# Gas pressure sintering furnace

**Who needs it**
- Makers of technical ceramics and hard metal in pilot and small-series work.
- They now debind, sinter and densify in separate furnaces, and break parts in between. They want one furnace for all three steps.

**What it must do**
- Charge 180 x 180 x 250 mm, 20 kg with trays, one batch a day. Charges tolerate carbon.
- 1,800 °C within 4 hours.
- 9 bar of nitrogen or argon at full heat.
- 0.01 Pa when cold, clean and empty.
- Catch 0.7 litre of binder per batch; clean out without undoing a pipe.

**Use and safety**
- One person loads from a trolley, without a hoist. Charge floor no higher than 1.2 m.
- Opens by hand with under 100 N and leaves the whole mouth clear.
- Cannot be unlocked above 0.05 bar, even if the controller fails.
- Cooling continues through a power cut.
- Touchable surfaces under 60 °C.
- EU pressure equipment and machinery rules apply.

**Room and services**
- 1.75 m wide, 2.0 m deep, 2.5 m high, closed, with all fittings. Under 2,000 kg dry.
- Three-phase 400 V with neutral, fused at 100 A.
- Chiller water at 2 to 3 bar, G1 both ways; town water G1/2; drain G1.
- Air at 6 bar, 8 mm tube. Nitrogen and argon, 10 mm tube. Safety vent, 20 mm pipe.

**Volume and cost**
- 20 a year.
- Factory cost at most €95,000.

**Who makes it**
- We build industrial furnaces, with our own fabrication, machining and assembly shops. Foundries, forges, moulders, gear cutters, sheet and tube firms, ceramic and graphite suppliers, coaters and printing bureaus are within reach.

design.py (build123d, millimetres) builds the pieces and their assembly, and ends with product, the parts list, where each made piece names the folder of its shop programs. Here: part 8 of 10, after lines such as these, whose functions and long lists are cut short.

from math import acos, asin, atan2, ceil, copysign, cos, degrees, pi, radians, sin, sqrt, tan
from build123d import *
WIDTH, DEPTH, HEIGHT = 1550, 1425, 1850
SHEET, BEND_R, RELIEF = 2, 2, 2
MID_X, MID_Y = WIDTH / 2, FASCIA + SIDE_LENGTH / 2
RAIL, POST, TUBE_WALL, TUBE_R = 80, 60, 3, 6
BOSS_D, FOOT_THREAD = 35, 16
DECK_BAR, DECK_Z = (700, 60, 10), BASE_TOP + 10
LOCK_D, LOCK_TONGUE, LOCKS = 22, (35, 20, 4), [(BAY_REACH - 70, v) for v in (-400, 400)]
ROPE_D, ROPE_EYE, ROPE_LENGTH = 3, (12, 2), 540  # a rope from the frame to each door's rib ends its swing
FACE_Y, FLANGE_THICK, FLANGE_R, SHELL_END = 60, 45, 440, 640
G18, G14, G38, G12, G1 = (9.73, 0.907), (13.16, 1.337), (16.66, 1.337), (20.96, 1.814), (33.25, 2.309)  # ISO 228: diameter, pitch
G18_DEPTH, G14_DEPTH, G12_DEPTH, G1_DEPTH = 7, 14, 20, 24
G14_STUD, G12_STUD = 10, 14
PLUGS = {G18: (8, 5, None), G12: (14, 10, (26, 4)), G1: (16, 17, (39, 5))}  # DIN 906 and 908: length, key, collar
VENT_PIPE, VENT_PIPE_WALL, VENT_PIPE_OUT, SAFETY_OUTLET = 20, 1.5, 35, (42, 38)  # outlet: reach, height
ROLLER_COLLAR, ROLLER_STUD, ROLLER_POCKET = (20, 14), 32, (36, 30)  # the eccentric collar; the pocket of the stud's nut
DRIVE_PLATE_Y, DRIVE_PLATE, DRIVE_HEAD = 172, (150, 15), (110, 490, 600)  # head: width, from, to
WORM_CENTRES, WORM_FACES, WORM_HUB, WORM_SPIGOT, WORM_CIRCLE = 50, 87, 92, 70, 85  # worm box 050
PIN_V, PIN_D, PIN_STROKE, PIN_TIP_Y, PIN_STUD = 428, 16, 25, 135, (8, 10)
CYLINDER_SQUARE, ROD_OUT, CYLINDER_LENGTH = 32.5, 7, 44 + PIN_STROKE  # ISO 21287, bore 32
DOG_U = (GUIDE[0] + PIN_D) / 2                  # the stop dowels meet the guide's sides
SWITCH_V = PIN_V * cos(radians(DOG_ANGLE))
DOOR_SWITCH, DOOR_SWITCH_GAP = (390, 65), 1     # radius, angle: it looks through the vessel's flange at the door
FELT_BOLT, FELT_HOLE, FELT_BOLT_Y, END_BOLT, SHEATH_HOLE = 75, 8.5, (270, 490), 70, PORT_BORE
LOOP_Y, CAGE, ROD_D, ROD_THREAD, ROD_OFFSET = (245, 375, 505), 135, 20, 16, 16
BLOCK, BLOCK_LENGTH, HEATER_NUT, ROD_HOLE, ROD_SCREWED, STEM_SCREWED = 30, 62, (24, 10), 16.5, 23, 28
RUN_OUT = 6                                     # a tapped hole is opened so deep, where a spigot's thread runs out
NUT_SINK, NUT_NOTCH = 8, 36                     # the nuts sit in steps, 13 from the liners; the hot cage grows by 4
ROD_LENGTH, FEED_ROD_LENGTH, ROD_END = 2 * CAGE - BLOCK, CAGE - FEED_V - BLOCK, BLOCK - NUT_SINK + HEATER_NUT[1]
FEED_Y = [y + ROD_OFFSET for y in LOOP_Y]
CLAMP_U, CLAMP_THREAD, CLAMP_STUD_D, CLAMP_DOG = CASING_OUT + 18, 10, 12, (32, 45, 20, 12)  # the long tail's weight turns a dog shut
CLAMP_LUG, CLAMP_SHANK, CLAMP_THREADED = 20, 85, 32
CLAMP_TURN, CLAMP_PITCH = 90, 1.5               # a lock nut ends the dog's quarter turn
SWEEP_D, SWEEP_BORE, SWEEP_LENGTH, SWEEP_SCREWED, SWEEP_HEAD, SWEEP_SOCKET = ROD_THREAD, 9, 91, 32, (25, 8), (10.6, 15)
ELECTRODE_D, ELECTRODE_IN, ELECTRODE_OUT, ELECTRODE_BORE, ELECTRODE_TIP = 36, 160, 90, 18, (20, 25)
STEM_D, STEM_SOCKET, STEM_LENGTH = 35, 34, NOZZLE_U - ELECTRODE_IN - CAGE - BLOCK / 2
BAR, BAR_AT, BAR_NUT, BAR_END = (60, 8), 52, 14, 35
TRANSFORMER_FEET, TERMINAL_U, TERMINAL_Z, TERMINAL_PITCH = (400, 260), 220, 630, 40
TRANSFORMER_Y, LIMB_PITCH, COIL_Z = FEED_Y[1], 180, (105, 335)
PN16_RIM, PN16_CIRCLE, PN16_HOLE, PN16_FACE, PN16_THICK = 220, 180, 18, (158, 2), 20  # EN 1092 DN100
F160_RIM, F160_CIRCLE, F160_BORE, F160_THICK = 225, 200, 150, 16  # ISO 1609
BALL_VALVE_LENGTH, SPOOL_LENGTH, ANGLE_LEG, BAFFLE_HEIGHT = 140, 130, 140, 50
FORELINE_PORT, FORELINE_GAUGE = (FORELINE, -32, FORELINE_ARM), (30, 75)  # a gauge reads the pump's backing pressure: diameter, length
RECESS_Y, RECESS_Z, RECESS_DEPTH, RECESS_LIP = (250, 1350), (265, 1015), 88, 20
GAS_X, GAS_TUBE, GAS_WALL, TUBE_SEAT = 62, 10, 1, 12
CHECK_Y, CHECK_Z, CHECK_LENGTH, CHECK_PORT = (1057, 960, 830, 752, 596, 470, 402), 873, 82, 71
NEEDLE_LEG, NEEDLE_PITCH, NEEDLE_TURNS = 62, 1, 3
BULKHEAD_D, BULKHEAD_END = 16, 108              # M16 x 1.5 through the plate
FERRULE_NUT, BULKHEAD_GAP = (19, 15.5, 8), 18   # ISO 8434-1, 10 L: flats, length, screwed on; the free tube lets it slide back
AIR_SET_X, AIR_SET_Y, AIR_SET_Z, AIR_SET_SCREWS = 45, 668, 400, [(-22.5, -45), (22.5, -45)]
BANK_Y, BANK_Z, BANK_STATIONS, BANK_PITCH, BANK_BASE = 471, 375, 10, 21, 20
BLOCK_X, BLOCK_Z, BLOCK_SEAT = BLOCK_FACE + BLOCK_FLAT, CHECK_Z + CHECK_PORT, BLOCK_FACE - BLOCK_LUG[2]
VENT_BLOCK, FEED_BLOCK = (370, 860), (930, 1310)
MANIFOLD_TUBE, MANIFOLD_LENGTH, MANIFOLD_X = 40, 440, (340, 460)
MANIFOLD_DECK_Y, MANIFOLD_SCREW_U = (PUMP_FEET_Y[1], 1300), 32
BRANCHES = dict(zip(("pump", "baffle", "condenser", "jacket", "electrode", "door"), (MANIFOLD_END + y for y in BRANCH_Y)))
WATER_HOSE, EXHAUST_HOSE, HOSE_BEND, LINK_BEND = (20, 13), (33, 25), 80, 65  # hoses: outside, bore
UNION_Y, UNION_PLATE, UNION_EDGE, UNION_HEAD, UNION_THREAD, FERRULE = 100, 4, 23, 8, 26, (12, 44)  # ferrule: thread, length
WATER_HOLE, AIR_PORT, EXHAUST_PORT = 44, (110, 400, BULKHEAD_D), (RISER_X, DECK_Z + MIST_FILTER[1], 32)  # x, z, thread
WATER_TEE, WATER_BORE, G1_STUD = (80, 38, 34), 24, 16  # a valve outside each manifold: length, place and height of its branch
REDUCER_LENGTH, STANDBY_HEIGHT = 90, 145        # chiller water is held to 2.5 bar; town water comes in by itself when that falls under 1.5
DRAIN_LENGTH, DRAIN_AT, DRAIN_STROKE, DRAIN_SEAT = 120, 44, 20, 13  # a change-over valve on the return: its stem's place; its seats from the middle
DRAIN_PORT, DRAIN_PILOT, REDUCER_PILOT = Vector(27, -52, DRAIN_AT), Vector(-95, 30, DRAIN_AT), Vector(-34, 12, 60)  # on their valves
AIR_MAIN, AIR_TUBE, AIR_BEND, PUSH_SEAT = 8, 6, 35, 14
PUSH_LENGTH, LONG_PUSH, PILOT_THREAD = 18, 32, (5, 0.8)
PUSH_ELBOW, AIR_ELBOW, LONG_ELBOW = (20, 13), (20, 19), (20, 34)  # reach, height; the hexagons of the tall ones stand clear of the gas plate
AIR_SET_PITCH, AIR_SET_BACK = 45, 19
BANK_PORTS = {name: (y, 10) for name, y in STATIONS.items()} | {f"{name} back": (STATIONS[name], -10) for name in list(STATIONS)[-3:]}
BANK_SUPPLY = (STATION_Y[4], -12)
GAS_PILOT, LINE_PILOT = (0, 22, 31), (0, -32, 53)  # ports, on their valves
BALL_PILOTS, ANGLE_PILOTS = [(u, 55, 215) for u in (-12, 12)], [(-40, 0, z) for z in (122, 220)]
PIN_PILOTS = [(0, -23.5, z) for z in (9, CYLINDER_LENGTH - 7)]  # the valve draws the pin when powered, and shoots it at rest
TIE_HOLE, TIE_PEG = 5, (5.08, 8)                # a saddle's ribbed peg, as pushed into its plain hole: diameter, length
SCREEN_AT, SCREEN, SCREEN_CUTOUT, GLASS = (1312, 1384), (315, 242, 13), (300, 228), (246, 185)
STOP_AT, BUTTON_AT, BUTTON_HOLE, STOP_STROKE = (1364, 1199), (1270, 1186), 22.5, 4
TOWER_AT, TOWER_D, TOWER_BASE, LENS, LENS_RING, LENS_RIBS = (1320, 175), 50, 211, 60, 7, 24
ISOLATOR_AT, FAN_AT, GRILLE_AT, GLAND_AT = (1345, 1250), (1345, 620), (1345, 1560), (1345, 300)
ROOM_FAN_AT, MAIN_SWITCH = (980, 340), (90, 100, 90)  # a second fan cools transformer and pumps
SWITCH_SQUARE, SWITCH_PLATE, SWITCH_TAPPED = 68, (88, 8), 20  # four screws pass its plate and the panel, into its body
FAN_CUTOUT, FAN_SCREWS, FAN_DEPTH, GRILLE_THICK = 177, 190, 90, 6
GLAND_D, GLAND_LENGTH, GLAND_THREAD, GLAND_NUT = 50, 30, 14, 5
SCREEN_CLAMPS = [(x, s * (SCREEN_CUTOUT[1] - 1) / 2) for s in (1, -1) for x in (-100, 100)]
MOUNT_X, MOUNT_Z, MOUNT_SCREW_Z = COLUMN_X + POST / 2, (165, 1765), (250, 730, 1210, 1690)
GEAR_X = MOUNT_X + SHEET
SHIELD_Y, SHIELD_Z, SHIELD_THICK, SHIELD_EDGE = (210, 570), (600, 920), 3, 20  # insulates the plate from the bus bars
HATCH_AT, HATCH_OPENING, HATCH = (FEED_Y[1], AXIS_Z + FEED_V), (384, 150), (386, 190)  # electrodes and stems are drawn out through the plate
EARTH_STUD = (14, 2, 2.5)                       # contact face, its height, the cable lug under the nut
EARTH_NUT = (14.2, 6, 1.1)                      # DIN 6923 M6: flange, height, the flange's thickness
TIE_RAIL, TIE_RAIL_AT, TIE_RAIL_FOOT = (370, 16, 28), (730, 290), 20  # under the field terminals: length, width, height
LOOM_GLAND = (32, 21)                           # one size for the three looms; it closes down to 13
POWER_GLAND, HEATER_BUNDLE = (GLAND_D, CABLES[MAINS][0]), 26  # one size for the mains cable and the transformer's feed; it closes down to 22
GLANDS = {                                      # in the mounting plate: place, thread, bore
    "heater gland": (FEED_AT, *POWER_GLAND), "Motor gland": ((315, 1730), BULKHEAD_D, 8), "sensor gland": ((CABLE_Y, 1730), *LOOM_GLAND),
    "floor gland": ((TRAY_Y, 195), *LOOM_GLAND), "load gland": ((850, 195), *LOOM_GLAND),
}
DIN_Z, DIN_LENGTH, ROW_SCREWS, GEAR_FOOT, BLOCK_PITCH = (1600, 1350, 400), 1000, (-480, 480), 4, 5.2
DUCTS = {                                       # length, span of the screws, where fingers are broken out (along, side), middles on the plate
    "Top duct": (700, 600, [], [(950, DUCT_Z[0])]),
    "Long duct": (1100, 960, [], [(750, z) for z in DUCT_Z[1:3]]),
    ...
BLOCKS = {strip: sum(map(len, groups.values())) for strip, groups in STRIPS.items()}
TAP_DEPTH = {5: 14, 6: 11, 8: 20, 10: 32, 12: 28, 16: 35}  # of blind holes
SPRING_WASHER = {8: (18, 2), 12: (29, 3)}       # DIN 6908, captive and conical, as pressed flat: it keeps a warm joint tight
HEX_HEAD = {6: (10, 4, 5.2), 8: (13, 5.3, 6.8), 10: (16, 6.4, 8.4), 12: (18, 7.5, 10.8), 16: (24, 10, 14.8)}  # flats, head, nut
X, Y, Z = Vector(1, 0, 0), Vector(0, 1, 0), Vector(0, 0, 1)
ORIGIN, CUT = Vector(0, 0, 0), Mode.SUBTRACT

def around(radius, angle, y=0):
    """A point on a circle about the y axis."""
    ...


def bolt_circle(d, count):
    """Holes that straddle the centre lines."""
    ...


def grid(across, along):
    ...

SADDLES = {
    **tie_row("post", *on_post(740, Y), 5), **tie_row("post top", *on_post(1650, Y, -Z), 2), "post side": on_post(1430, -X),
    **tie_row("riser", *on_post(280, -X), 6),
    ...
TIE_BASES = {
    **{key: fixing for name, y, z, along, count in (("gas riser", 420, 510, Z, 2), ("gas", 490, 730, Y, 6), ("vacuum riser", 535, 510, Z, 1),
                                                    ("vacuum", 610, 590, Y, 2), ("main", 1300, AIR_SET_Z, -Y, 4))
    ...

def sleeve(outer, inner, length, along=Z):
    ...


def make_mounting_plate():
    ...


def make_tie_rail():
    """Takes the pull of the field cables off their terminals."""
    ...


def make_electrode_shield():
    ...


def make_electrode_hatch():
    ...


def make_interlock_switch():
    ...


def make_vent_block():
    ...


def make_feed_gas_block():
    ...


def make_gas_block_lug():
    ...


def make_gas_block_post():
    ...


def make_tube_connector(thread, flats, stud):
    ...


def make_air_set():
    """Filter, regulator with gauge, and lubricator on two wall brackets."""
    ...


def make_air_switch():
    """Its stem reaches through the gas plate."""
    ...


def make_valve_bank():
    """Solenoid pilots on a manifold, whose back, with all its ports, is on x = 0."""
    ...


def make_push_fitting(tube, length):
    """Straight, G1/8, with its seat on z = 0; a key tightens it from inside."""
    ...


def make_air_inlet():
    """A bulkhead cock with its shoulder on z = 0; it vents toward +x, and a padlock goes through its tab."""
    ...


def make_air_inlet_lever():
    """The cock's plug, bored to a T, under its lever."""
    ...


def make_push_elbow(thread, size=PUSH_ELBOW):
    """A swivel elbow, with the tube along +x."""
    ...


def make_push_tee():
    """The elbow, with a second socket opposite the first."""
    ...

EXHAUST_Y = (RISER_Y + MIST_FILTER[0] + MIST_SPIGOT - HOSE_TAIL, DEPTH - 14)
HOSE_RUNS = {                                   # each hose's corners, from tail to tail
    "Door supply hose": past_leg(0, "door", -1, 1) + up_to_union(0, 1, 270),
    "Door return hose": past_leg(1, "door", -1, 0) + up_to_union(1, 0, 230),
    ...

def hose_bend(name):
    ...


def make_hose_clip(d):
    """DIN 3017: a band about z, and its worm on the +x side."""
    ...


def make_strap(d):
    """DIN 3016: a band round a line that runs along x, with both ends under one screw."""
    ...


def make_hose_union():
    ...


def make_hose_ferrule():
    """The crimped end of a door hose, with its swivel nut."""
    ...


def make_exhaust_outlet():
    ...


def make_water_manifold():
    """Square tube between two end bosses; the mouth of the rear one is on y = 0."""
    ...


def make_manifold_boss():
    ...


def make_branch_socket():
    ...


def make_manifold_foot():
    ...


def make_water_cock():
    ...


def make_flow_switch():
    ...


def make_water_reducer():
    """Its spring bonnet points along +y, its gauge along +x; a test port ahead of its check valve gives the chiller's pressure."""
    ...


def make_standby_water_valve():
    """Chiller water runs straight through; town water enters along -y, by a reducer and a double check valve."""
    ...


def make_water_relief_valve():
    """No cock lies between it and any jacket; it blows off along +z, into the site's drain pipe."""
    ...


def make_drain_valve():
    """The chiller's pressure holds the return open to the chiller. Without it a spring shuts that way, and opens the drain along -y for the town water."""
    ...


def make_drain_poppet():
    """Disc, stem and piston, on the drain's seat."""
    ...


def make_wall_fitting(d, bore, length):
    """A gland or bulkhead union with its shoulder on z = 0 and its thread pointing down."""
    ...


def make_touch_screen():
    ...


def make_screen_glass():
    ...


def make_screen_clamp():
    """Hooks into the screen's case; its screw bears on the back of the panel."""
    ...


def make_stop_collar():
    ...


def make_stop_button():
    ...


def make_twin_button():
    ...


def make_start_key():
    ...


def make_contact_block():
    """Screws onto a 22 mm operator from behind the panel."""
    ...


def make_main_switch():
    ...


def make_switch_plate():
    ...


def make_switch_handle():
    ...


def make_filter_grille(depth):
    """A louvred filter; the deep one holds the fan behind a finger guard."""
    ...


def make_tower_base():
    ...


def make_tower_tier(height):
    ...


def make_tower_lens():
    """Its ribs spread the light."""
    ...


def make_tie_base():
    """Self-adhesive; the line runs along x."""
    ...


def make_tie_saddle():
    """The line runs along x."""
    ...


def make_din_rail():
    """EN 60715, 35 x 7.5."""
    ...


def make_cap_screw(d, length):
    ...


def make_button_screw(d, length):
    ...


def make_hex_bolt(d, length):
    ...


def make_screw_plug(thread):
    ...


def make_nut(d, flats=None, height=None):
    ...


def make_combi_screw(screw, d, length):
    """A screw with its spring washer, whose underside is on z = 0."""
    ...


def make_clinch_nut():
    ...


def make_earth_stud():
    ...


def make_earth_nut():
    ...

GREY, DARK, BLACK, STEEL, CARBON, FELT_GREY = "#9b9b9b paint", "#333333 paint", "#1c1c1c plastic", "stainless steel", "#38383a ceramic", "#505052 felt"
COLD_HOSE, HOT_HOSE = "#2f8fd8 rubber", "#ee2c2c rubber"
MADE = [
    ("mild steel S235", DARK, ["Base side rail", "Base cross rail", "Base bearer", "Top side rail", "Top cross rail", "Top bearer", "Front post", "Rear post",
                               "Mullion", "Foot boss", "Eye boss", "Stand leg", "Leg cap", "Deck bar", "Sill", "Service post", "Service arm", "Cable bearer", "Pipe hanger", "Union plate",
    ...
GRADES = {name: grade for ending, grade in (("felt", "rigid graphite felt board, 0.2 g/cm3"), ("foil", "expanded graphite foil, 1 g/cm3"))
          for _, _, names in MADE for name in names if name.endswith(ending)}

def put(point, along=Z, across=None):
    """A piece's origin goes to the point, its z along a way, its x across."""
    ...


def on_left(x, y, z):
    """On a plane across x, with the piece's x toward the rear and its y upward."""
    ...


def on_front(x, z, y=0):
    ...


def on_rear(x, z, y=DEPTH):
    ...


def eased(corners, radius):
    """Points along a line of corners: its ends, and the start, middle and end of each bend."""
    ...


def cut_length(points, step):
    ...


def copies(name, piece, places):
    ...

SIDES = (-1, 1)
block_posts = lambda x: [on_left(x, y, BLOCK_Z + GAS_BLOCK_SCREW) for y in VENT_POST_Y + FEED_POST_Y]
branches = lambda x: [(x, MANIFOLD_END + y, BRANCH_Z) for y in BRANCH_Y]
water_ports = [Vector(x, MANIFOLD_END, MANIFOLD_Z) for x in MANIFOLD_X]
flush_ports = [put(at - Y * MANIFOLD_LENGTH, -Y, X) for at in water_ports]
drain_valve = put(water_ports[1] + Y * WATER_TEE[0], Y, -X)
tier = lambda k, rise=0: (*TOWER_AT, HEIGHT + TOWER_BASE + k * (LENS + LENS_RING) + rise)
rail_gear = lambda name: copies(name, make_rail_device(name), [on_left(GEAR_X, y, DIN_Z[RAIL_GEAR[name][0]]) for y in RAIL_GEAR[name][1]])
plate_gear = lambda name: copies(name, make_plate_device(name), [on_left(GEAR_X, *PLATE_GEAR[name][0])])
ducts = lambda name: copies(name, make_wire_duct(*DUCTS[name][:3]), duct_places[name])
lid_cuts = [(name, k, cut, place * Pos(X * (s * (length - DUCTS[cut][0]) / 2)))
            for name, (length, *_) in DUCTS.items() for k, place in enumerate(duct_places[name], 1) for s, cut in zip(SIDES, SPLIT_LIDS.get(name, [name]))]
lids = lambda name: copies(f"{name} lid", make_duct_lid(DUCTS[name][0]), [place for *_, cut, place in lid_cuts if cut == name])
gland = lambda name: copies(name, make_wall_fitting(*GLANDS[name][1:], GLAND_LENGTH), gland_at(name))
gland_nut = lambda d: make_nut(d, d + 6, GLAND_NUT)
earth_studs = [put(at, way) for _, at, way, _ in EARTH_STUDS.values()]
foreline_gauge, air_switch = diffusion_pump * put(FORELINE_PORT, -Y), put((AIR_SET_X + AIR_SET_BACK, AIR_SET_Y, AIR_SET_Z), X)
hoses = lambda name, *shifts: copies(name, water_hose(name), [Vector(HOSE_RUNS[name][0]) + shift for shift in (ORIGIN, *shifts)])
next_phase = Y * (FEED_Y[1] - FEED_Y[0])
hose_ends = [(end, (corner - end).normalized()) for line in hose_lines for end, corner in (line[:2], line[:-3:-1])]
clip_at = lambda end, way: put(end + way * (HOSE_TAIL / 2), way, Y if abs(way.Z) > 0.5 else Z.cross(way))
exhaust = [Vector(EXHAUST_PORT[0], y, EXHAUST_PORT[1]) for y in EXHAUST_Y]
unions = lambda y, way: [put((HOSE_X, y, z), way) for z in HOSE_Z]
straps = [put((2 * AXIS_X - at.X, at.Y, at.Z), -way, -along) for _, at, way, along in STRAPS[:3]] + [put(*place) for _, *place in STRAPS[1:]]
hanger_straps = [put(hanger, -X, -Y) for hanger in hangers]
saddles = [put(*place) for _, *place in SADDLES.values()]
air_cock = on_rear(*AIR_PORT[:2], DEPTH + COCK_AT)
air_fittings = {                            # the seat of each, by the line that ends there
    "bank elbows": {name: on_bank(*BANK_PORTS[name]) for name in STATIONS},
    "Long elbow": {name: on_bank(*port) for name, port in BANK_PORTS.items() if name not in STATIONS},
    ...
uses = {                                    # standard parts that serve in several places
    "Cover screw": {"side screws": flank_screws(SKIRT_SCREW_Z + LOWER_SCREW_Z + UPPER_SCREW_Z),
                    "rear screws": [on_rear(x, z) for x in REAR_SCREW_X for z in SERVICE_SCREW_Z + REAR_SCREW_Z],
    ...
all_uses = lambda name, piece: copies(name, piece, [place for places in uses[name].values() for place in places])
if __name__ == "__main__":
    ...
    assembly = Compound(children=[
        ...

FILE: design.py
        *copies("Vent block", make_vent_block(), [(BLOCK_X, VENT_BLOCK[0], BLOCK_Z)]),  # Vent block
        *copies("Feed gas block", make_feed_gas_block(), [(BLOCK_X, FEED_BLOCK[0], BLOCK_Z)]),  # Feed gas block
        *all_uses("Block plug", make_screw_plug(G12)),  # Block plug
        *copies("Gas block lug", make_gas_block_lug(), block_posts(BLOCK_SEAT)),  # Gas block lug
        *copies("Gas block post", make_gas_block_post(), block_posts(BLOCK_SEAT)),  # Gas block post
        *copies("Air set", make_air_set(), [(AIR_SET_X, AIR_SET_Y, AIR_SET_Z)]),  # Air set
        *copies("Air switch", make_air_switch(), [air_switch]),  # Air switch
        *copies("Valve bank", make_valve_bank(), [(RECESS_DEPTH, BANK_Y, BANK_Z)]),  # Valve bank
        *all_uses("Bank screw", make_cap_screw(5, 25)),  # Bank screw
        *copies("Long elbow", make_push_elbow(G18, LONG_ELBOW), air_fittings["Long elbow"].values()),  # Long elbow
        *copies("Main fitting", make_push_fitting(AIR_MAIN, LONG_PUSH), air_fittings["Main fitting"].values()),  # Main fitting
        *all_uses("Valve fitting", make_push_fitting(AIR_TUBE, PUSH_LENGTH)),  # Valve fitting
        *all_uses("Air elbow", make_push_elbow(G18, AIR_ELBOW)),  # Air elbow
        *copies("Pilot elbow", make_push_elbow(PILOT_THREAD), air_fittings["Pilot elbow"].values()),  # Pilot elbow
        *copies("Pilot tee", make_push_tee(), [air_fittings["Pilot tee"]["argon fill"]]),  # Pilot tee
        *copies("Tie base", make_tie_base(), [put(*place) for _, *place in TIE_BASES.values()]),  # Tie base
        *copies("Tie saddle", make_tie_saddle(), saddles),  # Tie saddle

        *copies("Water manifold", make_water_manifold(), water_ports),  # Water manifold
        *copies("Manifold boss", make_manifold_boss(), [put(at, Y, X) for at in water_ports] + flush_ports),  # Manifold boss
        *all_uses("Branch socket", make_branch_socket()),  # Branch socket
        *copies("Manifold foot", make_manifold_foot(), [(x, y, DECK_Z) for y in MANIFOLD_DECK_Y for x in MANIFOLD_X]),  # Manifold foot
        *copies("Manifold plug", make_screw_plug(G1), flush_ports),  # Manifold plug
        *copies("Water reducer", make_water_reducer(), [put(water_ports[0] + Y * WATER_TEE[0], Y, -X)]),  # Water reducer
        *copies("Standby water valve", make_standby_water_valve(), [put(water_ports[0], Y, -X)]),  # Standby water valve
        *copies("Water relief valve", make_water_relief_valve(), [put(water_ports[1], Y, -X)]),  # Water relief valve
        *copies("Drain valve", make_drain_valve(), [drain_valve]),  # Drain valve
        *copies("Drain poppet", make_drain_poppet(), [drain_valve]),  # Drain poppet
        *copies("Water cock", make_water_cock(), branches(MANIFOLD_X[0])),  # Water cock
        *copies("Flow switch", make_flow_switch(), branches(MANIFOLD_X[1])),  # Flow switch
        *hoses("Door supply hose"),  # Door supply hose
        *hoses("Door return hose"),  # Door return hose
        *hoses("Jacket supply hose"),  # Jacket supply hose
        *hoses("Jacket return hose"),  # Jacket return hose
        *hoses("Electrode supply hose"),  # Electrode supply hose
        *hoses("Electrode link hose", next_phase),  # Electrode link hose
        *hoses("Electrode return hose"),  # Electrode return hose
        *hoses("Condenser supply hose"),  # Condenser supply hose
        *hoses("Condenser return hose"),  # Condenser return hose
        *hoses("Baffle supply hose"),  # Baffle supply hose
        *hoses("Baffle return hose"),  # Baffle return hose
        *hoses("Pump supply hose"),  # Pump supply hose
        *hoses("Pump return hose"),  # Pump return hose
        *copies("Hose clip", make_hose_clip(WATER_HOSE[0]), [clip_at(*end) for end in hose_ends]),  # Hose clip
        *copies("Hose strap", make_strap(WATER_HOSE[0]), straps + hanger_straps),  # Hose strap
        *copies("Hose union", make_hose_union(), unions(UNION_Y, Y)),  # Hose union
        *copies("Hose ferrule", make_hose_ferrule(), unions(UNION_Y - UNION_THREAD + FERRULE[0], -Y)),  # Hose ferrule
        *copies("Exhaust hose", sleeve(*EXHAUST_HOSE, EXHAUST_Y[1] - EXHAUST_Y[0], Y), exhaust[:1]),  # Exhaust hose
        *copies("Exhaust clip", make_hose_clip(EXHAUST_HOSE[0]), map(clip_at, exhaust, (Y, -Y))),  # Exhaust clip
        *copies("Air inlet", make_air_inlet(), [on_rear(*AIR_PORT[:2])]),  # Air inlet
        *copies("Air inlet lever", make_air_inlet_lever(), [air_cock]),  # Air inlet lever
        *copies("Exhaust outlet", make_exhaust_outlet(), [on_rear(*EXHAUST_PORT[:2])]),  # Exhaust outlet

        *copies("Touch screen", make_touch_screen(), [on_front(*SCREEN_AT)]),  # Touch screen
        *copies("Screen glass", make_screen_glass(), [on_front(*SCREEN_AT)]),  # Screen glass
        *copies("Screen clamp", make_screen_clamp(), [on_front(*SCREEN_AT) * put((x, y, 0), Z, X * y) for x, y in SCREEN_CLAMPS]),  # Screen clamp
        *copies("Stop collar", make_stop_collar(), [on_front(*STOP_AT)]),  # Stop collar
        *copies("Stop button", make_stop_button(), [on_front(*STOP_AT)]),  # Stop button
        *copies("Twin button", make_twin_button(), [on_front(*BUTTON_AT)]),  # Twin button
        *copies("Start key", make_start_key(), [on_front(*BUTTON_AT)]),  # Start key
        *copies("Contact block", make_contact_block(), [on_front(*STOP_AT), on_front(*BUTTON_AT)]),  # Contact block
        *copies("Tower base", make_tower_base(), [(*TOWER_AT, HEIGHT)]),  # Tower base
        *copies("Green lens", make_tower_lens(), [tier(0)]),  # Green lens
        *copies("Amber lens", make_tower_lens(), [tier(1)]),  # Amber lens
        *copies("Red lens", make_tower_lens(), [tier(2)]),  # Red lens
        *copies("Lens ring", make_tower_tier(LENS_RING), [tier(k, LENS) for k in (0, 1)]),  # Lens ring
        *copies("Tower cap", make_tower_tier(2 * LENS_RING), [tier(2, LENS)]),  # Tower cap
        *copies("Main switch", make_main_switch(), [on_rear(*ISOLATOR_AT)]),  # Main switch
        *copies("Switch plate", make_switch_plate(), [on_rear(*ISOLATOR_AT)]),  # Switch plate
        *copies("Switch handle", make_switch_handle(), [on_rear(*ISOLATOR_AT)]),  # Switch handle
        *copies("Filter fan", make_filter_grille(FAN_DEPTH), [on_rear(*FAN_AT), on_rear(*ROOM_FAN_AT)]),  # Filter fan
        *copies("Outlet grille", make_filter_grille(25), [on_rear(*GRILLE_AT)]),  # Outlet grille
        *all_uses("Mains gland", make_wall_fitting(*POWER_GLAND, GLAND_LENGTH)),  # Mains gland
        *all_uses("Mains gland nut", make_nut(GLAND_D, 58, GLAND_NUT)),  # Mains gland nut
        *copies("Mounting plate", make_mounting_plate(), [on_left(MOUNT_X, MID_Y, MOUNT_Z[0])]),  # Mounting plate
        *copies("DIN rail", make_din_rail(), [on_left(GEAR_X, MID_Y, z) for z in DIN_Z]),  # DIN rail
        *copies("Tie rail", make_tie_rail(), [on_left(GEAR_X, *TIE_RAIL_AT)]),  # Tie rail
        *ducts("Top duct"),  # Top duct
        *ducts("Long duct"),  # Long duct
        *ducts("Low duct"),  # Low duct
        *ducts("Link duct"),  # Link duct
        *ducts("Riser duct"),  # Riser duct
        *ducts("Floor duct"),  # Floor duct
        *lids("Top duct"),  # Top duct lid
        *lids("Long duct"),  # Long duct lid
        *lids("Low duct"),  # Low duct lid
        *lids("Link duct"),  # Link duct lid
        *copies("Electrode shield", make_electrode_shield(), [on_left(MOUNT_X - SHIELD_THICK, SHIELD_Y[0], SHIELD_Z[0])]),  # Electrode shield
        *copies("Electrode hatch", make_electrode_hatch(), [on_left(GEAR_X, *HATCH_AT)]),  # Electrode hatch
        *gland("Motor gland"),  # Motor gland
        *all_uses("Control gland", make_wall_fitting(*LOOM_GLAND, GLAND_LENGTH)),  # Control gland
        *all_uses("Control gland nut", gland_nut(LOOM_GLAND[0])),  # Control gland nut
        *copies("Earth stud", make_earth_stud(), earth_studs),  # Earth stud
        *copies("Earth nut", make_earth_nut(), [place * Pos(Z * sum(EARTH_STUD[1:])) for place in earth_studs]),  # Earth nut
        *plate_gear("Main breaker"),  # Main breaker
        *plate_gear("Heater contactor"),  # Heater contactor
        *plate_gear("Thyristor controller"),  # Thyristor controller
        *plate_gear("Earth bar"),  # Earth bar
        *rail_gear("PLC"),  # PLC
        *rail_gear("PLC module"),  # PLC module
        *rail_gear("Temperature limiter"),  # Temperature limiter
        *rail_gear("Safety relay"),  # Safety relay
        *rail_gear("Power supply"),  # Power supply
        *rail_gear("Motor contactor"),  # Motor contactor
        *rail_gear("Motor breaker"),  # Motor breaker
        *rail_gear("Circuit breaker"),  # Circuit breaker
        *rail_gear("Control terminals"),  # Control terminals
        *rail_gear("Power terminals"),  # Power terminals
        *rail_gear("Motor terminals"),  # Motor terminals
        *rail_gear("Sensor terminals"),  # Sensor terminals
        *rail_gear("Load terminals"),  # Load terminals

        *all_uses("Cover screw", make_button_screw(6, 12)),  # Cover screw
        *all_uses("Small screw", make_button_screw(4, 8)),  # Small screw
        *all_uses("Fixing screw", make_button_screw(5, 10)),  # Fixing screw
        *all_uses("Clinch nut", make_clinch_nut()),  # Clinch nut
        *all_uses("Manifold screw", make_cap_screw(6, 16)),  # Manifold screw
        *all_uses("Transformer bolt", make_combi_screw(make_hex_bolt, 12, 25)),  # Transformer bolt
        *all_uses("Foot bolt", make_hex_bolt(8, 16)),  # Foot bolt
        *all_uses("Bulkhead nut", make_nut(16, 24, 8)),  # Bulkhead nut
        *all_uses("Door interlock switch", make_interlock_switch()),  # Door interlock switch
        *all_uses("Switch nut", make_nut(12, 18, 6)),  # Switch nut
        *all_uses("Tube connector", make_tube_connector(G14, 19, G14_STUD)),  # Tube connector
        *all_uses("Line connector", make_tube_connector(G12, 27, G12_STUD)),  # Line connector
    ])

    copies_of = {}
    for child in assembly.children:
        so_far = copies_of.setdefault(child.label, [])
        so_far.append(f"{child.label}-{len(so_far) + 1}")
    for name, table in uses.items():
        in_turn = iter(copies_of[name])
        copies_of |= {use: [next(in_turn) for _ in places] for use, places in table.items()}

    def every(*names):
        """The copies of these pieces, or those in these uses."""
        return [copy for name in names for copy in copies_of.get(name, ())]

    def some(name, first, last=None):
        return every(name)[first - 1:last or first]

    def thread(male, d, pitch, start, end):
        return {"male": male, "d": d, "pitch": pitch, "from": list(start), "to": list(end)}

    def male(d, pitch, z0, z1):
        return thread(True, d, pitch, Z * z0, Z * z1)

    def female(d, pitch, z0, z1):
        return thread(False, d, pitch, Z * z0, Z * z1)

    def tapped(d, pitch, places, way, depth):
        return [thread(False, d, pitch, Vector(p), Vector(p) + way * depth) for p in places]

    def unit(name, material, finish, grams, *threads):
        return {"bought": name, "material": material, "finish": finish, "grams": grams, **({"threads": list(threads)} if threads else {})}

    def standard(name, finish="zinc steel"):
        return {"bought": name, "finish": finish}

    pieces = {name: {"folder": name.lower().replace(" ", "_"), "material": material, "finish": finish} for material, finish, names in MADE for name in names}
    for name, grade in GRADES.items():
        pieces[name]["grade"] = grade
    rod_end = lambda length: male(ROD_THREAD, 2, length + BLOCK - NUT_SINK - RUN_OUT, length + ROD_END)
    for name, threads in {
        "Heater rod": [male(ROD_THREAD, 2, RUN_OUT + NUT_SINK - BLOCK, -ROD_END), rod_end(ROD_LENGTH)],
        "Feed rod": [male(ROD_THREAD, 2, -4, -ROD_SCREWED), rod_end(FEED_ROD_LENGTH)],
        "Heater nut": [female(ROD_THREAD, 2, 0, HEATER_NUT[1])],
        "Sweep nozzle": [male(SWEEP_D, 2, SWEEP_SCREWED - SWEEP_LENGTH, -SWEEP_LENGTH)],
        "Feed block": [thread(False, ROD_THREAD, 2, at + way * (BLOCK / 2 - RUN_OUT), at - way * (BLOCK / 2)) for at, way in ((Y * -ROD_OFFSET, Z), (Y * ROD_OFFSET, X))],
        "Heater stem": [male(ROD_THREAD, 2, -4, -STEM_SCREWED), female(ELECTRODE_TIP[0], 2.5, STEM_LENGTH - RUN_OUT, STEM_LENGTH - STEM_SOCKET)],
        "Electrode": [male(ELECTRODE_TIP[0], 2.5, -ELECTRODE_IN - 4, -ELECTRODE_IN - ELECTRODE_TIP[1]), male(ELECTRODE_D, 2, BAR_AT - BAR_NUT - 4, ELECTRODE_OUT),
                      female(*G12, ELECTRODE_OUT, ELECTRODE_OUT - G12_DEPTH)],
        "Clamp stud": [male(CLAMP_THREAD, CLAMP_PITCH, CLAMP_SHANK + 3, CLAMP_SHANK + CLAMP_THREADED)],
        "Drive plate": tapped(12, 1, [(s * DOG_U, 0, SWITCH_V) for s in SIDES], Y, DRIVE_PLATE[1]),
        "Vessel flange": tapped(12, 1, [around(*DOOR_SWITCH)], Y, FLANGE_THICK),
        "Foot boss": [female(FOOT_THREAD, 2, 0, RAIL)],
        "Clamp dog": [female(CLAMP_THREAD, CLAMP_PITCH, 0, CLAMP_DOG[3])],
    }.items():
        pieces[name]["threads"] = threads

    INOX, ALLOY, IRON, PLASTIC, BRASS = "stainless steel 316", "aluminium 6061-T6", "steel C45", "PA6-GF30 V0", "brass CW617N"
    plug = male(*G12, 0, -G12_STUD)  # parallel pipe threads seal on a captive ring under the hexagon, which is left undrawn
    water_ends = lambda length: (male(*G1, 0, -G1_STUD), female(*G1, length, length - G1_DEPTH))
    through_plate = lambda z: thread(True, BULKHEAD_D, 1.5, (RECESS_DEPTH - GAS_X, 0, z), (BULKHEAD_END - GAS_X, 0, z))
    gear_motor = "worm gear motor 050, 80:1, 400 V 250 W, 17.5 rpm, 65 N m, hollow shaft 25, closed cowl, no hand drive"
    air_cylinder = "compact air cylinder ISO 21287, bore 32, stroke 25, with reed switches"
    track_roller = "cam follower KRE 35, 35 x 18, eccentric collar 20, stud M16x1.5"
    ball_valve = "wafer ball valve DN100 PN16, vacuum tight, with air actuator 160 N m and switch box"
    angle_valve = "pneumatic high-vacuum angle valve ISO-F160, cylinder 63 with a closing spring of 400 N"
    line_valve = "pneumatic angle valve KF40, spring closed, cylinder 40"
    solenoid_valve = "solenoid valve for vacuum and 16 bar, 24 V 8 W, spring closed, orifice 5, 10 mm ferrule ends, with its cable"
    gas_valve = "pneumatic gas valve 20 bar, spring closed, cylinder 36, 10 mm ferrule ends"
    change_over = "three-way change-over water valve G1, water-piloted, cylinder 50, spring to drain under 1.5 bar"
    needle_valve = "needle valve, 10 mm ferrule ends, star knob"
    dump_cock = "lockable vented three-way air cock, bulkhead M16x1.5, push-in 8"
    power_transformer = "three-phase dry transformer 50 kVA, 400 V to 41 V, class H, loss 1000 W"
    screen = "touch screen 12.1 inch, 24 V 15 W"
    stop_button = "emergency stop operator 22 mm, latching, mushroom 38"
    twin_button = "twin push button operator 22 mm"
    tower = "signal tower 50 mm, three LED lamps, 24 V 4 W"
    switch_handle = "padlockable main switch operator 88 x 88, four-hole fixing, with cam detent"
    cabinet_hinge = "cabinet hinge 60 x 60, screwed to the frame, with a weld-on door wing, opening 180 degrees"
    cam_lock = "quarter-turn cabinet lock M22 for an 8 mm square key, grip 30"
    gland_threads = {"Mains gland": GLAND_D, "Control gland": LOOM_GLAND[0], "Motor gland": GLANDS["Motor gland"][1]}
    pieces |= {
        "Levelling foot": unit("levelling foot 100, stud M16x110", INOX, "chrome", 1100, male(FOOT_THREAD, 2, 40, 140)),
        "Lifting eye": unit("eye bolt DIN 580 M16", INOX, "chrome", 280, male(FOOT_THREAD, 2, 0, -27)),
        "Hose nipple": unit("hose nipple G1/2 x 13", BRASS, "brass", 60, plug),
        "Angled nipple": unit("elbow hose nipple G1/2 x 13", BRASS, "brass", 110, plug),
        "Bleed plug": unit("screw plug DIN 906 R1/8", INOX, STEEL, 3, male(*G18, 0, -PLUGS[G18][0])),
        "Block plug": unit("screw plug DIN 908 G1/2 with FKM seal", INOX, STEEL, 45, male(*G12, 0, -PLUGS[G12][0])),
        "Manifold plug": unit("screw plug DIN 908 G1 with EPDM seal", INOX, STEEL, 130, male(*G1, 0, -PLUGS[G1][0])),
        **{name: {"bought": f"non-conductive EPDM cooling water hose 13 x 20, 16 bar, {cut_length(eased(run, hose_bend(name)), 10)} long", "material": "rubber EPDM",
                  "finish": HOT_HOSE if "return" in name else COLD_HOSE} for name, run in HOSE_RUNS.items()},
        "Exhaust hose": {"bought": "oil-resistant NBR hose 25 x 33", "material": "rubber NBR", "finish": "black rubber"},
        "Hose clip": unit("worm-drive hose clip DIN 3017, 12 to 22", INOX, STEEL, 12),
        "Exhaust clip": unit("worm-drive hose clip DIN 3017, 25 to 40", INOX, STEEL, 15),
        "Hose strap": unit("fastening clip DIN 3016, 20 x 15", INOX, STEEL, 8) | {"flexible": True},
        "Hose union": unit("bulkhead hose nipple M22x1.5 x 13", BRASS, "brass", 100, male(LOCK_D, 1.5, 0, -UNION_THREAD)),
        "Hose ferrule": unit("crimped hose end with swivel nut M22x1.5", INOX, STEEL, 70, female(LOCK_D, 1.5, 0, FERRULE[0])),
        "Grease nipple": unit("grease nipple DIN 71412 A M6", IRON, "zinc steel", 3, male(6, 1, 0, -5.5)),
        "Valve fitting": unit("push-in fitting G1/8 for tube 6", BRASS, "chrome", 9, male(*G18, 0, -6)),
        "Main fitting": unit("long push-in fitting G1/8 for tube 8", BRASS, BLACK, 22, male(*G18, 0, -6)),
        "Air elbow": unit("extended push-in swivel elbow G1/8 for tube 6", BRASS, BLACK, 15, male(*G18, 0, -5)),
        "Long elbow": unit("long push-in swivel elbow G1/8 for tube 6", BRASS, BLACK, 20, male(*G18, 0, -5)),
        "Pilot elbow": unit("push-in swivel elbow M5 for tube 6", BRASS, BLACK, 7, male(*PILOT_THREAD, 0, -5)),
        "Pilot tee": unit("push-in swivel branch tee M5 for tube 6", BRASS, BLACK, 10, male(*PILOT_THREAD, 0, -5)),
        "Tie base": unit("self-adhesive cable tie base 28 x 28", "PA6", "white plastic", 2),
        "Tie saddle": unit(f"push-in cable tie saddle 22 x 16 with a fir-tree peg for a hole of {TIE_HOLE}", "PA6", "white plastic", 2),
        "Hose elbow": unit("one-piece crimp elbow G3/8, with barbed tail and sleeve, for hose 12 x 22", INOX, "chrome", 88, thread(True, *G38, ORIGIN, Y * 9)),
        "Hose grommet": unit("open grommet 22 in a 26 hole", "rubber EPDM", "#6f6f6f rubber", 1),
        "Door seal": unit("double-lip door seal for vacuum and 16 bar, 704 across, dovetail foot 22, 70 Shore A", "rubber FKM", "#d9541e rubber", 500),  # its lips follow the 0.75 by which the door lifts at 10 bar
        "Electrode seal": {"bought": "ORING 62x4", "material": "rubber FKM"},
        "Stack seal": {"bought": "ORING 163x5", "material": "rubber FKM"},
        "Thermocouple": unit("thermocouple type C in a sealed molybdenum sheath 8 x 275, G1/2", INOX, STEEL, 600, plug),
        "Safety valve": unit("safety valve G1/2, 11 bar", INOX, STEEL, 900, plug),
        "Pressure sensor": unit("pressure transmitter -1 to 15 bar, 24 V, 4-20 mA, G1/2", INOX, STEEL, 200, plug),
        "Pressure switch": unit("diaphragm pressure switch 24 V 2 A, four contacts that open over 0.03 bar, proof 16 bar, G1/2", INOX, STEEL, 350, plug),
        "Compound gauge": unit("compound gauge 63, -1 to 15 bar, with snubber and 10 mm ferrule port at the back", INOX, STEEL, 350),
        "Roller stud": unit(track_roller, IRON, "blackened steel", 100, male(16, 1.5, -ROLLER_COLLAR[1], -ROLLER_STUD)),
        "Ring roller": unit(track_roller, "bearing steel 100Cr6", "steel", 70),
        "Ring motor": unit(gear_motor, "aluminium A380", "#35608f paint", 9000, *tapped(8, 1.25, [(u, 0, v) for u, v in bolt_circle(WORM_CIRCLE, 4)], Y, TAP_DEPTH[8])),
        "Worm wheel": unit(gear_motor, "bronze CuSn12", "steel", 800),
        "Pinion key": unit("parallel key DIN 6885 A 8x7x50", IRON, "steel", 21),
        "Pin cylinder": unit(air_cylinder, ALLOY, "aluminium", 280, *tapped(*G18, PIN_PILOTS, Y, G18_DEPTH)),
        "Pin cylinder rod": unit(air_cylinder, INOX, "chrome", 80, female(PIN_STUD[0], 1.25, -ROD_OUT, 14 - ROD_OUT)),
        "Door interlock switch": unit("inductive sensor M12, 24 V, factor 1 (4 mm on any metal), with its cable", BRASS, "chrome", 30, male(12, 1, 0, 50)),
        "Cabinet hinge": unit(cabinet_hinge, "mild steel S235", DARK, 70),
        "Cabinet hinge wing": unit(cabinet_hinge, "mild steel S235", DARK, 55),
        "Check rope": unit(f"braided aramid cord {ROPE_D} mm, 5 kN, with two swaged M5 eyes, {ROPE_LENGTH} long", "fabric", "black fabric", 12),
        "Cam lock": unit(cam_lock, "zinc", "chrome", 40, male(LOCK_D, 1.5, SHEET, 18)),
        "Cam lock tongue": unit(cam_lock, IRON, "zinc steel", 55),
        "Cam lock nut": unit("lock nut M22x1.5", IRON, "zinc steel", 10, female(LOCK_D, 1.5, 0, 5)),
        "Cabinet seal": unit("self-adhesive EPDM foam strip 10 x 10, 4400 long", "foam", "black rubber", 60),
        "Thrust bearing": unit("needle thrust bearing AXK 2035 with two washers", "bearing steel 100Cr6", "steel", 15),
        "Hinge bush": unit("wrapped bronze bush 20x23x30", "phosphor bronze", "bronze", 26),
        "Felt bolt": unit("carbon composite hexagon bolt M8x75, flange 28", "graphite", CARBON, 10, male(8, 1.25, -50, -FELT_BOLT)),
        "Clamp nut": unit("all-metal lock nut DIN 980 V M10", INOX, STEEL, 11, female(CLAMP_THREAD, CLAMP_PITCH, 0, HEX_HEAD[CLAMP_THREAD][2])),
        "Muffle screw": unit("carbon composite screw M5x16", "graphite", CARBON, 1, male(5, 0.8, 0, -16)),
        "Stem sleeve": unit("alumina tube 46 x 36.5 x 89.5", "ceramic Al2O3", "white ceramic", 215),
        "Sleeve packing": unit("soft graphite felt 5 mm, strip 35 x 160", "felt", FELT_GREY, 3),
        "Post cup": unit("alumina cup 25 x 16.2 x 10", "ceramic Al2O3", "white ceramic", 15),
        "Copper braid": unit("flexible copper braid 400 mm2, 1000 A, pressed ends 60 x 8, 470 long", "copper ETP", "copper", 1800),
        "Bar nut": unit("brass thin nut M36x2", BRASS, "brass", 190, female(ELECTRODE_D, 2, 0, BAR_NUT)),
        "Water head": unit("cascade water junction G1/2 with dip tube 10", BRASS, "brass", 300, male(*G12, 0, -12)),
        "Transformer core": unit(power_transformer, "electrical steel M400-50A", "#3d4347 paint", 150000, *tapped(
            12, 1.75, [(TERMINAL_U + s * TERMINAL_PITCH / 2, y - TRANSFORMER_Y, TERMINAL_Z - DECK_Z) for y in FEED_Y for s in SIDES], -Z, 20)),
        "Transformer coil": unit(power_transformer, "copper winding", "#c9a24a plastic", 25000),
        "Isolation valve": unit(ball_valve, INOX, STEEL, 24000, *tapped(*G18, BALL_PILOTS, -Y, G18_DEPTH), *(t for s in SIDES for t in tapped(
            16, 2, [(u, s * BALL_VALVE_LENGTH / 2, v) for u, v in bolt_circle(PN16_CIRCLE, 8)], Y * -s, 24))),
        "Isolation ball": unit(ball_valve, INOX, "chrome", 5000),
        "Flange gasket": unit("FKM gasket DN100 PN16 with steel insert and bead, 164 x 115 x 2", "rubber FKM", "black rubber", 90),
        "High vacuum valve": unit(angle_valve, INOX, STEEL, 16000, *tapped(10, 1.5, [(u, -ANGLE_LEG, v) for u, v in bolt_circle(F160_CIRCLE, 8)], Y, F160_THICK),
                                  *tapped(10, 1.5, [(u, v, -ANGLE_LEG) for u, v in bolt_circle(F160_CIRCLE, 8)], Z, F160_THICK), *tapped(*G18, ANGLE_PILOTS, X, G18_DEPTH)),
        "High vacuum poppet": unit(angle_valve, INOX, STEEL, 2500),
        "Cold baffle": unit("water-cooled baffle ISO-F160", INOX, STEEL, 4000),
        "Diffusion pump": unit("oil diffusion pump ISO-F160, 1000 l/s, 230 V 1500 W with thermostat and thermal cut-out", INOX, STEEL, 16000, *tapped(*G14, [FORELINE_PORT], Y, 12)),
        "Foreline gauge": unit("Pirani gauge G1/4, 24 V 1 W", INOX, STEEL, 130, male(*G14, 0, -G14_STUD)),
        "Line valve": unit(line_valve, ALLOY, "aluminium", 1100, *tapped(*G18, [LINE_PILOT], Y, G18_DEPTH)),
        "Line poppet": unit(line_valve, INOX, STEEL, 150),
        "Bypass valve": unit(solenoid_valve, INOX, STEEL, 380),
        "Bypass plunger": unit(solenoid_valve, "stainless steel 420", STEEL, 20),
        "Spool relief valve": unit("vacuum-tight relief valve G1/4, 0.3 bar", INOX, STEEL, 80, male(*G14, 0, -10)),
        "Foreline tee": unit("tee KF40", INOX, STEEL, 450),
        "Dust filter": unit("in-line dust filter KF40", INOX, STEEL, 900),
        "Pump bellows": unit("bellows KF40 x 80", INOX, STEEL, 180),
        "Vacuum gauge": unit("full-range vacuum gauge KF40, 24 V 2 W", ALLOY, "#b8352c paint", 700),
        "Centring ring": unit("centring ring KF40 with FKM seal", "rubber FKM", "black rubber", 20),
        "Flange clamp": unit("hinged clamp KF40", ALLOY, "aluminium", 40),
        "Flange clamp jaw": unit("hinged clamp KF40", ALLOY, "aluminium", 55),
        "Vane pump": unit("two-stage rotary vane pump 24 m3/h, 400 V 750 W, with mist filter", "cast iron", "#6d7b86 paint", 38000),
        "Gas regulator": unit("gas regulator with dial 70, 10 mm ferrule ends, bulkhead outlet", INOX, STEEL, 1000, through_plate(0)),
        "Check valve": unit("angle check valve, 10 mm ferrule inlet, bulkhead outlet", INOX, STEEL, 300, through_plate(CHECK_PORT)),
        "Outlet check valve": unit("angle check valve, bulkhead inlet, 10 mm ferrule outlet, vacuum tight, opening at 0.02 bar", INOX, STEEL, 300, through_plate(CHECK_PORT)),
        "Needle valve": unit(needle_valve, INOX, STEEL, 350, thread(False, 8, NEEDLE_PITCH, X * -8, X * -34)),
        "Needle spindle": unit(needle_valve, INOX, STEEL, 55, male(8, NEEDLE_PITCH, 8, 30)),
        "Relief valve": unit("angle relief valve 10.5 bar, 10 mm ferrule ends", INOX, STEEL, 220),
        "Gas tee": unit("union tee, 10 mm ferrule ends", INOX, STEEL, 140),
        "Gas valve": unit(gas_valve, INOX, STEEL, 380, *tapped(*PILOT_THREAD, [GAS_PILOT], -Y, G18_DEPTH)),
        "Gas plunger": unit(gas_valve, INOX, STEEL, 60),
        "Flow controller": unit("mass flow controller 20 l/min, 24 V 4 W, 10 mm ferrule ends", INOX, STEEL, 700),
        "Tube connector": unit("male connector G1/4 with FKM sealing ring (ISO 1179-2), 10 mm ferrule end", INOX, STEEL, 50, male(*G14, 0, -G14_STUD)),
        "Line connector": unit("male connector G1/2 with FKM sealing ring (ISO 1179-2), 10 mm ferrule end", INOX, STEEL, 85, plug),
        "Ferrule nut": unit("union nut M16x1.5 with ferrule for 10 mm tube (ISO 8434-1)", INOX, STEEL, 20, female(BULKHEAD_D, 1.5, 0, FERRULE_NUT[2])),
        "Air set": unit("air filter, regulator and lubricator G1/8 with gauge", "aluminium A380", BLACK, 500, *tapped(*G18, [(AIR_SET_BACK, s * AIR_SET_PITCH, 0) for s in (-1, 0, 1)], -X, G18_DEPTH)),
        "Air switch": unit("air pressure switch 4 bar, 24 V, G1/8 on a long stem, with its cable", BRASS, "brass", 90, male(*G18, 0, -6)),
        "Valve bank": unit("valve bank, ten 5/2 solenoid valves 24 V 2.5 W, ported at the back", "aluminium A380", "#2a2a2a plastic", 2200,
                           *tapped(*G18, [(0, y, z) for y, z in (BANK_SUPPLY, *BANK_PORTS.values())], -X, G18_DEPTH)),
        "Water cock": unit("mini ball cock G1/2 with hose tail 13", BRASS, "brass", 150, plug),
        "Flow switch": unit("reed flow switch 24 V with a 55 C thermal contact in series, G1/2 with hose tail 13", BRASS, "brass", 180, plug),
        "Water reducer": unit("water pressure reducer G1, 2.5 bar, with check valve, gauge and inlet test port G1/8", BRASS, "brass", 1100,
                              *water_ends(REDUCER_LENGTH), *tapped(*G18, [REDUCER_PILOT], -Y, G18_DEPTH)),
        "Drain valve": unit(change_over, BRASS, "brass", 2900, *water_ends(DRAIN_LENGTH), *tapped(*G1, [DRAIN_PORT], Y, G1_DEPTH), *tapped(*G18, [DRAIN_PILOT], -Y, G18_DEPTH)),
        "Drain poppet": unit(change_over, INOX, STEEL, 180),
        "Standby water valve": unit("automatic make-up water valve 1.5 bar with double check valve, run G1, inlet G1/2", BRASS, "brass", 950,
                                    *water_ends(WATER_TEE[0]), *tapped(*G12, [(0, STANDBY_HEIGHT, WATER_TEE[1])], -Y, G12_DEPTH)),
        "Water relief valve": unit("in-line water and steam relief valve 3 bar, run G1, outlet G1/2", BRASS, "brass", 650,
                                   *water_ends(WATER_TEE[0]), *tapped(*G12, [(0, WATER_TEE[2] + SAFETY_OUTLET[1], WATER_TEE[1] + SAFETY_OUTLET[0])], -Z, G12_DEPTH)),
        "Air inlet": unit(dump_cock, BRASS, "chrome", 110, male(AIR_PORT[2], 1.5, 0, -14)),
        "Air inlet lever": unit(dump_cock, BRASS, "#d02020 paint", 25),
        "Exhaust outlet": unit("bulkhead hose union 25, M32x1.5", BRASS, "chrome", 110, male(EXHAUST_PORT[2], 1.5, 0, -14)),
        **{name: unit(f"cable gland M{d}x1.5", PLASTIC, BLACK, d, male(d, 1.5, 0, -GLAND_THREAD)) for name, d in gland_threads.items()},
        **{f"{name} nut": unit(f"lock nut M{d}x1.5", PLASTIC, BLACK, d // 5, female(d, 1.5, 0, GLAND_NUT)) for name, d in gland_threads.items() if d != BULKHEAD_D},
        "Earth stud": unit("earthing weld stud M6x12 with contact flange", "stainless steel 304", STEEL, 5, male(6, 1, EARTH_STUD[1], 12)),
        "Earth nut": unit("serrated flange lock nut DIN 6923 M6", IRON, "zinc steel", 3, female(6, 1, 0, EARTH_NUT[1])),
        "Touch screen": unit(screen, PLASTIC, "#2c2c2c plastic", 1900),
        "Screen glass": unit(screen, "glass", "#3a3a3a plastic", 250),
        "Screen clamp": unit("panel clamp with jack screw for the touch screen", IRON, "zinc steel", 12),
        "Stop collar": unit(stop_button, PLASTIC, "#f0a030 plastic", 30, male(22, 1, 0, -24)),
        "Stop button": unit(stop_button, PLASTIC, "#e8262a plastic", 15),
        "Twin button": unit(twin_button, PLASTIC, BLACK, 20, male(22, 1, 0, -24)),
        "Start key": unit(twin_button, PLASTIC, "white plastic", 2),
        "Contact block": unit("contact block 24 V 2 A, two poles, for a 22 mm operator", PLASTIC, BLACK, 40, female(22, 1, -SHEET, -26)),
        "Tower base": unit(tower, ALLOY, "aluminium", 280, male(16, 1.5, 0, -14)),
        "Green lens": unit(tower, "PC", "#30e830 plastic", 50),
        "Amber lens": unit(tower, "PC", "#ffa838 plastic", 50),
        "Red lens": unit(tower, "PC", "#f83030 plastic", 50),
        "Lens ring": unit(tower, "PC", "aluminium", 6),
        "Tower cap": unit(tower, "PC", "aluminium", 12),
        "Main switch": unit("switch disconnector, three poles, 400 V 125 A, four-hole front fixing with brass inserts", PLASTIC, BLACK, 600,
                            *tapped(5, 0.8, [(x, y, -SHEET) for x, y in grid(SWITCH_SQUARE, SWITCH_SQUARE)], -Z, SWITCH_TAPPED)),
        "Switch plate": unit(switch_handle, PLASTIC, "#f2c500 plastic", 70),
        "Switch handle": unit(switch_handle, PLASTIC, "#d02020 plastic", 45),
        "Filter fan": unit("filter fan 204, 230 V 20 W", PLASTIC, "#c9c9c4 plastic", 900),
        "Outlet grille": unit("outlet filter 204", PLASTIC, "#c9c9c4 plastic", 280),
        "DIN rail": unit("DIN rail 35 x 7.5 x 1000", "galvanised steel DX51D", "zinc steel", 340),
        **{name: unit(f"slotted wiring duct 40 x 80 x {length}", "PVC", "#8d9296 plastic", round(0.35 * length)) for name, (length, *_) in DUCTS.items()},
        **{f"{cut} lid": unit(f"wiring duct lid 40 x {DUCTS[cut][0]}", "PVC", "#8d9296 plastic", round(0.1 * DUCTS[cut][0])) for *_, cut, _ in lid_cuts},
        **{name: unit(f"strip of {count} terminal blocks 2.5 mm2, with bridges and end stops", PLASTIC, "#8d9296 plastic", 8 * count + 20) for name, count in BLOCKS.items()},
        **{name: unit(what, PLASTIC, finish, grams) for name, what, finish, grams in (
            ("Main breaker", "moulded-case circuit breaker, three poles, 400 V 80 A", "#d8d8d2 plastic", 1800),
            ("Heater contactor", "contactor, three poles, 400 V 115 A, twin box terminals, coil 24 V", "#d8d8d2 plastic", 2500),
            ("Thyristor controller", "three-phase thyristor power controller 400 V 100 A, with fan and fuses", BLACK, 11000),
            ("PLC", "PLC 24 V 12 W, 20 inputs and 20 outputs", "#4c5560 plastic", 550),
            ("PLC module", "PLC analogue module 24 V 2 W, with sliding side bus plug", "#4c5560 plastic", 190),
            ("Temperature limiter", "safety temperature limiter 24 V 3 W, type C", "#d8d8d2 plastic", 250),
            ("Safety relay", "safety relay 24 V 3 W, two channels", "#f2c500 plastic", 300),
            ("Power supply", "power supply 230 V to 24 V 120 W", "aluminium", 600),
            ("Motor contactor", "contactor, three poles, 400 V 9 A, coil 24 V", "#d8d8d2 plastic", 350),
            ("Motor breaker", "motor circuit breaker 400 V, to 2.5 A", "#d8d8d2 plastic", 280),
            ("Circuit breaker", "miniature circuit breaker, two poles, 230 V 10 A", "#d8d8d2 plastic", 230),
            ("Power terminals", "strip of 6 terminal blocks 35 mm2", "#8d9296 plastic", 400))},
        "Earth bar": unit("earth bar, 7 ways", BRASS, "brass", 600),

        **{name: unit(f"{head} M{d}x{length} class 8.8 with captive conical spring washer, DIN 6900-5", "bolt steel 23MnB4", "zinc steel", grams, male(d, pitch, 0, SPRING_WASHER[d][1] - length))
           for name, head, d, pitch, length, grams in (("Electrode screw", "socket cap screw", 8, 1.25, 40, 23), ("Braid screw", "socket cap screw", 8, 1.25, 30, 20),
                                                       ("Transformer bolt", "hexagon bolt", 12, 1.75, 25, 48))},
        "Braid nut": unit("hexagon nut M8 class 8 with captive conical spring washer", "bolt steel 23MnB4", "zinc steel", 8, female(8, 1.25, SPRING_WASHER[8][1], SPRING_WASHER[8][1] + HEX_HEAD[8][2])),
        "Cover screw": standard("ISO7380 M6x12", "blackened steel"),
        **{name: standard(f"ISO4762 {size}", "blackened steel") for name, size in (  # class 12.9; those of the retainers bear about 200 MPa at 10 bar
            ("Retainer screw", "M16x50"), ("Sector screw", "M16x70"), ("Guide screw", "M8x30"), ("Cylinder screw", "M5x80"),
            ("Hinge bolt", "M12x60"), ("Bank screw", "M5x25"), ("Manifold screw", "M6x16"))},
        **{name: standard(size) for name, size in (
            ("Flange bolt", "ISO4017 M16x40"), ("Spool bolt", "ISO4017 M10x30"),
            ("Stack bolt", "ISO4017 M10x80"), ("Small screw", "ISO7380 M4x8"), ("Fixing screw", "ISO7380 M5x10"),
            ("Foot nut", "ISO4032 M16"), ("Switch nut", "ISO4035 M12x1"), ("Clinch nut", "CLINCH M5"),
            ("Bulkhead nut", "ISO4035 M16x1.5"), ("Stop dowel", "ISO2338 16x40"), ("Swivel pin", "ISO2338 12x120"))},
        **{name: standard(size, STEEL) for name, size in (("Foot bolt", "ISO4017 M8x16"), ("Felt nut", "ISO4032 M8"), ("Inner hinge pin", "ISO2338 8x20"))},
    }

    def named(what):
        """Copies, from a list of them, one copy's name, or a piece's name."""
        return what if isinstance(what, list) else every(what) or [what]

    def join(how, *pairs):
        """Joins copies in turn; the shorter list starts again."""
        lists = [(named(a), named(b)) for a, b in pairs]
        return [[a[k % len(a)], b[k % len(b)], how] for a, b in lists for k in range(max(len(a), len(b)))]

    def join_all(how, *pairs):
        return [[one, other, how] for a, b in pairs for one in named(a) for other in named(b)]

    twice = lambda name: sorted(2 * every(name))
    posts = every("Front post", "Rear post")
    mullions = every("Mullion")
    # Each tube of the gas panel, with the fittings at its start and its end
    tube_ends = [
        ("Gas tee-1", "Sweep supply tube-1", "Gas regulator-2"), ("Gas tee-1", "Fill supply tube-1", "Gas regulator-1"),
        ("Gas tee-2", "Argon riser tube-1", "Needle valve-1"), ("Gas tee-2", "Argon branch tube-1", "Needle valve-2"),
        ("Needle valve-1", "Short valve tube-1", "Check valve-1"), ("Needle valve-2", "Long valve tube-1", "Check valve-2"),
        ("Gas tee-5", "Hand vent tube-1", "Needle valve-3"), ("Gas tee-5", "Exhaust tube-1", "Gas tee-6"), ("Gas tee-5", "Middle header tube-2", "Gas tee-4"),
        ("Gas tee-4", "Vent branch tube-1", "Needle valve-4"), ("Gas tee-4", "Middle header tube-1", "Gas tee-3"),
        ("Gas tee-3", "Blow off tube-1", "Relief valve-2"), ("Gas tee-3", "Long link tube-4", "Relief valve-1"),
        ("Relief valve-1", "Relief tube-1", "Outlet check valve-3"), ("Relief valve-2", "Relief tube-2", "Outlet check valve-4"),
        ("Needle valve-3", "Long valve tube-2", "Outlet check valve-1"), ("Needle valve-4", "Short valve tube-2", "Outlet check valve-2"), ("Gas tee-6", "Dump tube-1", "Outlet check valve-5")]
    check_valves = every("Check valve", "Outlet check valve")
    # The lines behind the plate, and the bypass: fittings and tubes in turn
    rear_lines = [
        *((check_valves[k - 1], f"Bulkhead link tube-{n}", f"Gas valve-{n}", f"Short link tube-{n}", f"Tube connector-{k}") for n, k in enumerate((1, 4, 7), 1)),
        *((check_valves[k - 1], f"Long link tube-{n}", f"Tube connector-{k}") for n, k in enumerate((3, 5, 6), 1)),
        ("Check valve-2", "Bulkhead link tube-4", "Gas valve-6", "Short link tube-7", "Tube connector-2"),
        ("Gas regulator-1", "Fill loop tube-1", "Gas valve-4", "Short link tube-4", "Tube connector-8"),
        ("Gas regulator-2", "Sweep loop tube-1", "Flow controller-1", "Short link tube-6", "Gas valve-5", "Short link tube-5", "Tube connector-9"),
        ("Line connector-4", "Feed line tube-1", "Line connector-2"), ("Line connector-3", "Vent line tube-1", "Line connector-1"),
        ("Line connector-5", "Gauge line tube-1", "Compound gauge-1"),
        ("Tube connector-10", "Bypass tube-1", "Bypass valve-1", "Bypass tube-2", "Tube connector-11")]
    water_hoses = every(*HOSE_RUNS)
    cock, switch = ({branch: copy for branch, copy in zip(BRANCHES, every(name))} for name in ("Water cock", "Flow switch"))
    hose_tails = [                              # what each hose is pushed onto, at its start and its end
        cock["door"], "Hose union-1", switch["door"], "Hose union-2", cock["jacket"], "Hose nipple-1", switch["jacket"], "Angled nipple-1",
        cock["electrode"], *twice("Water head")[:5], switch["electrode"], "Water head-3",
        cock["condenser"], "Hose nipple-2", switch["condenser"], "Hose nipple-3",
        *(copy for branch, cooled in (("baffle", "Cold baffle-1"), ("pump", "Diffusion pump-1")) for copy in (cock[branch], cooled, switch[branch], cooled))]
    both_ends = [hose for hose in water_hoses for _ in SIDES]
    strapped = [f"{line} hose-1" for line in ("Door return", "Door supply", "Jacket supply", "Electrode return", "Electrode supply", "Jacket return", "Jacket return")]
    saddled = [{"Stand leg": "Stand leg-4", "Base bearer": "Base bearer-2"}.get(carrier, named(carrier)[0]) for carrier, *_ in SADDLES.values()]
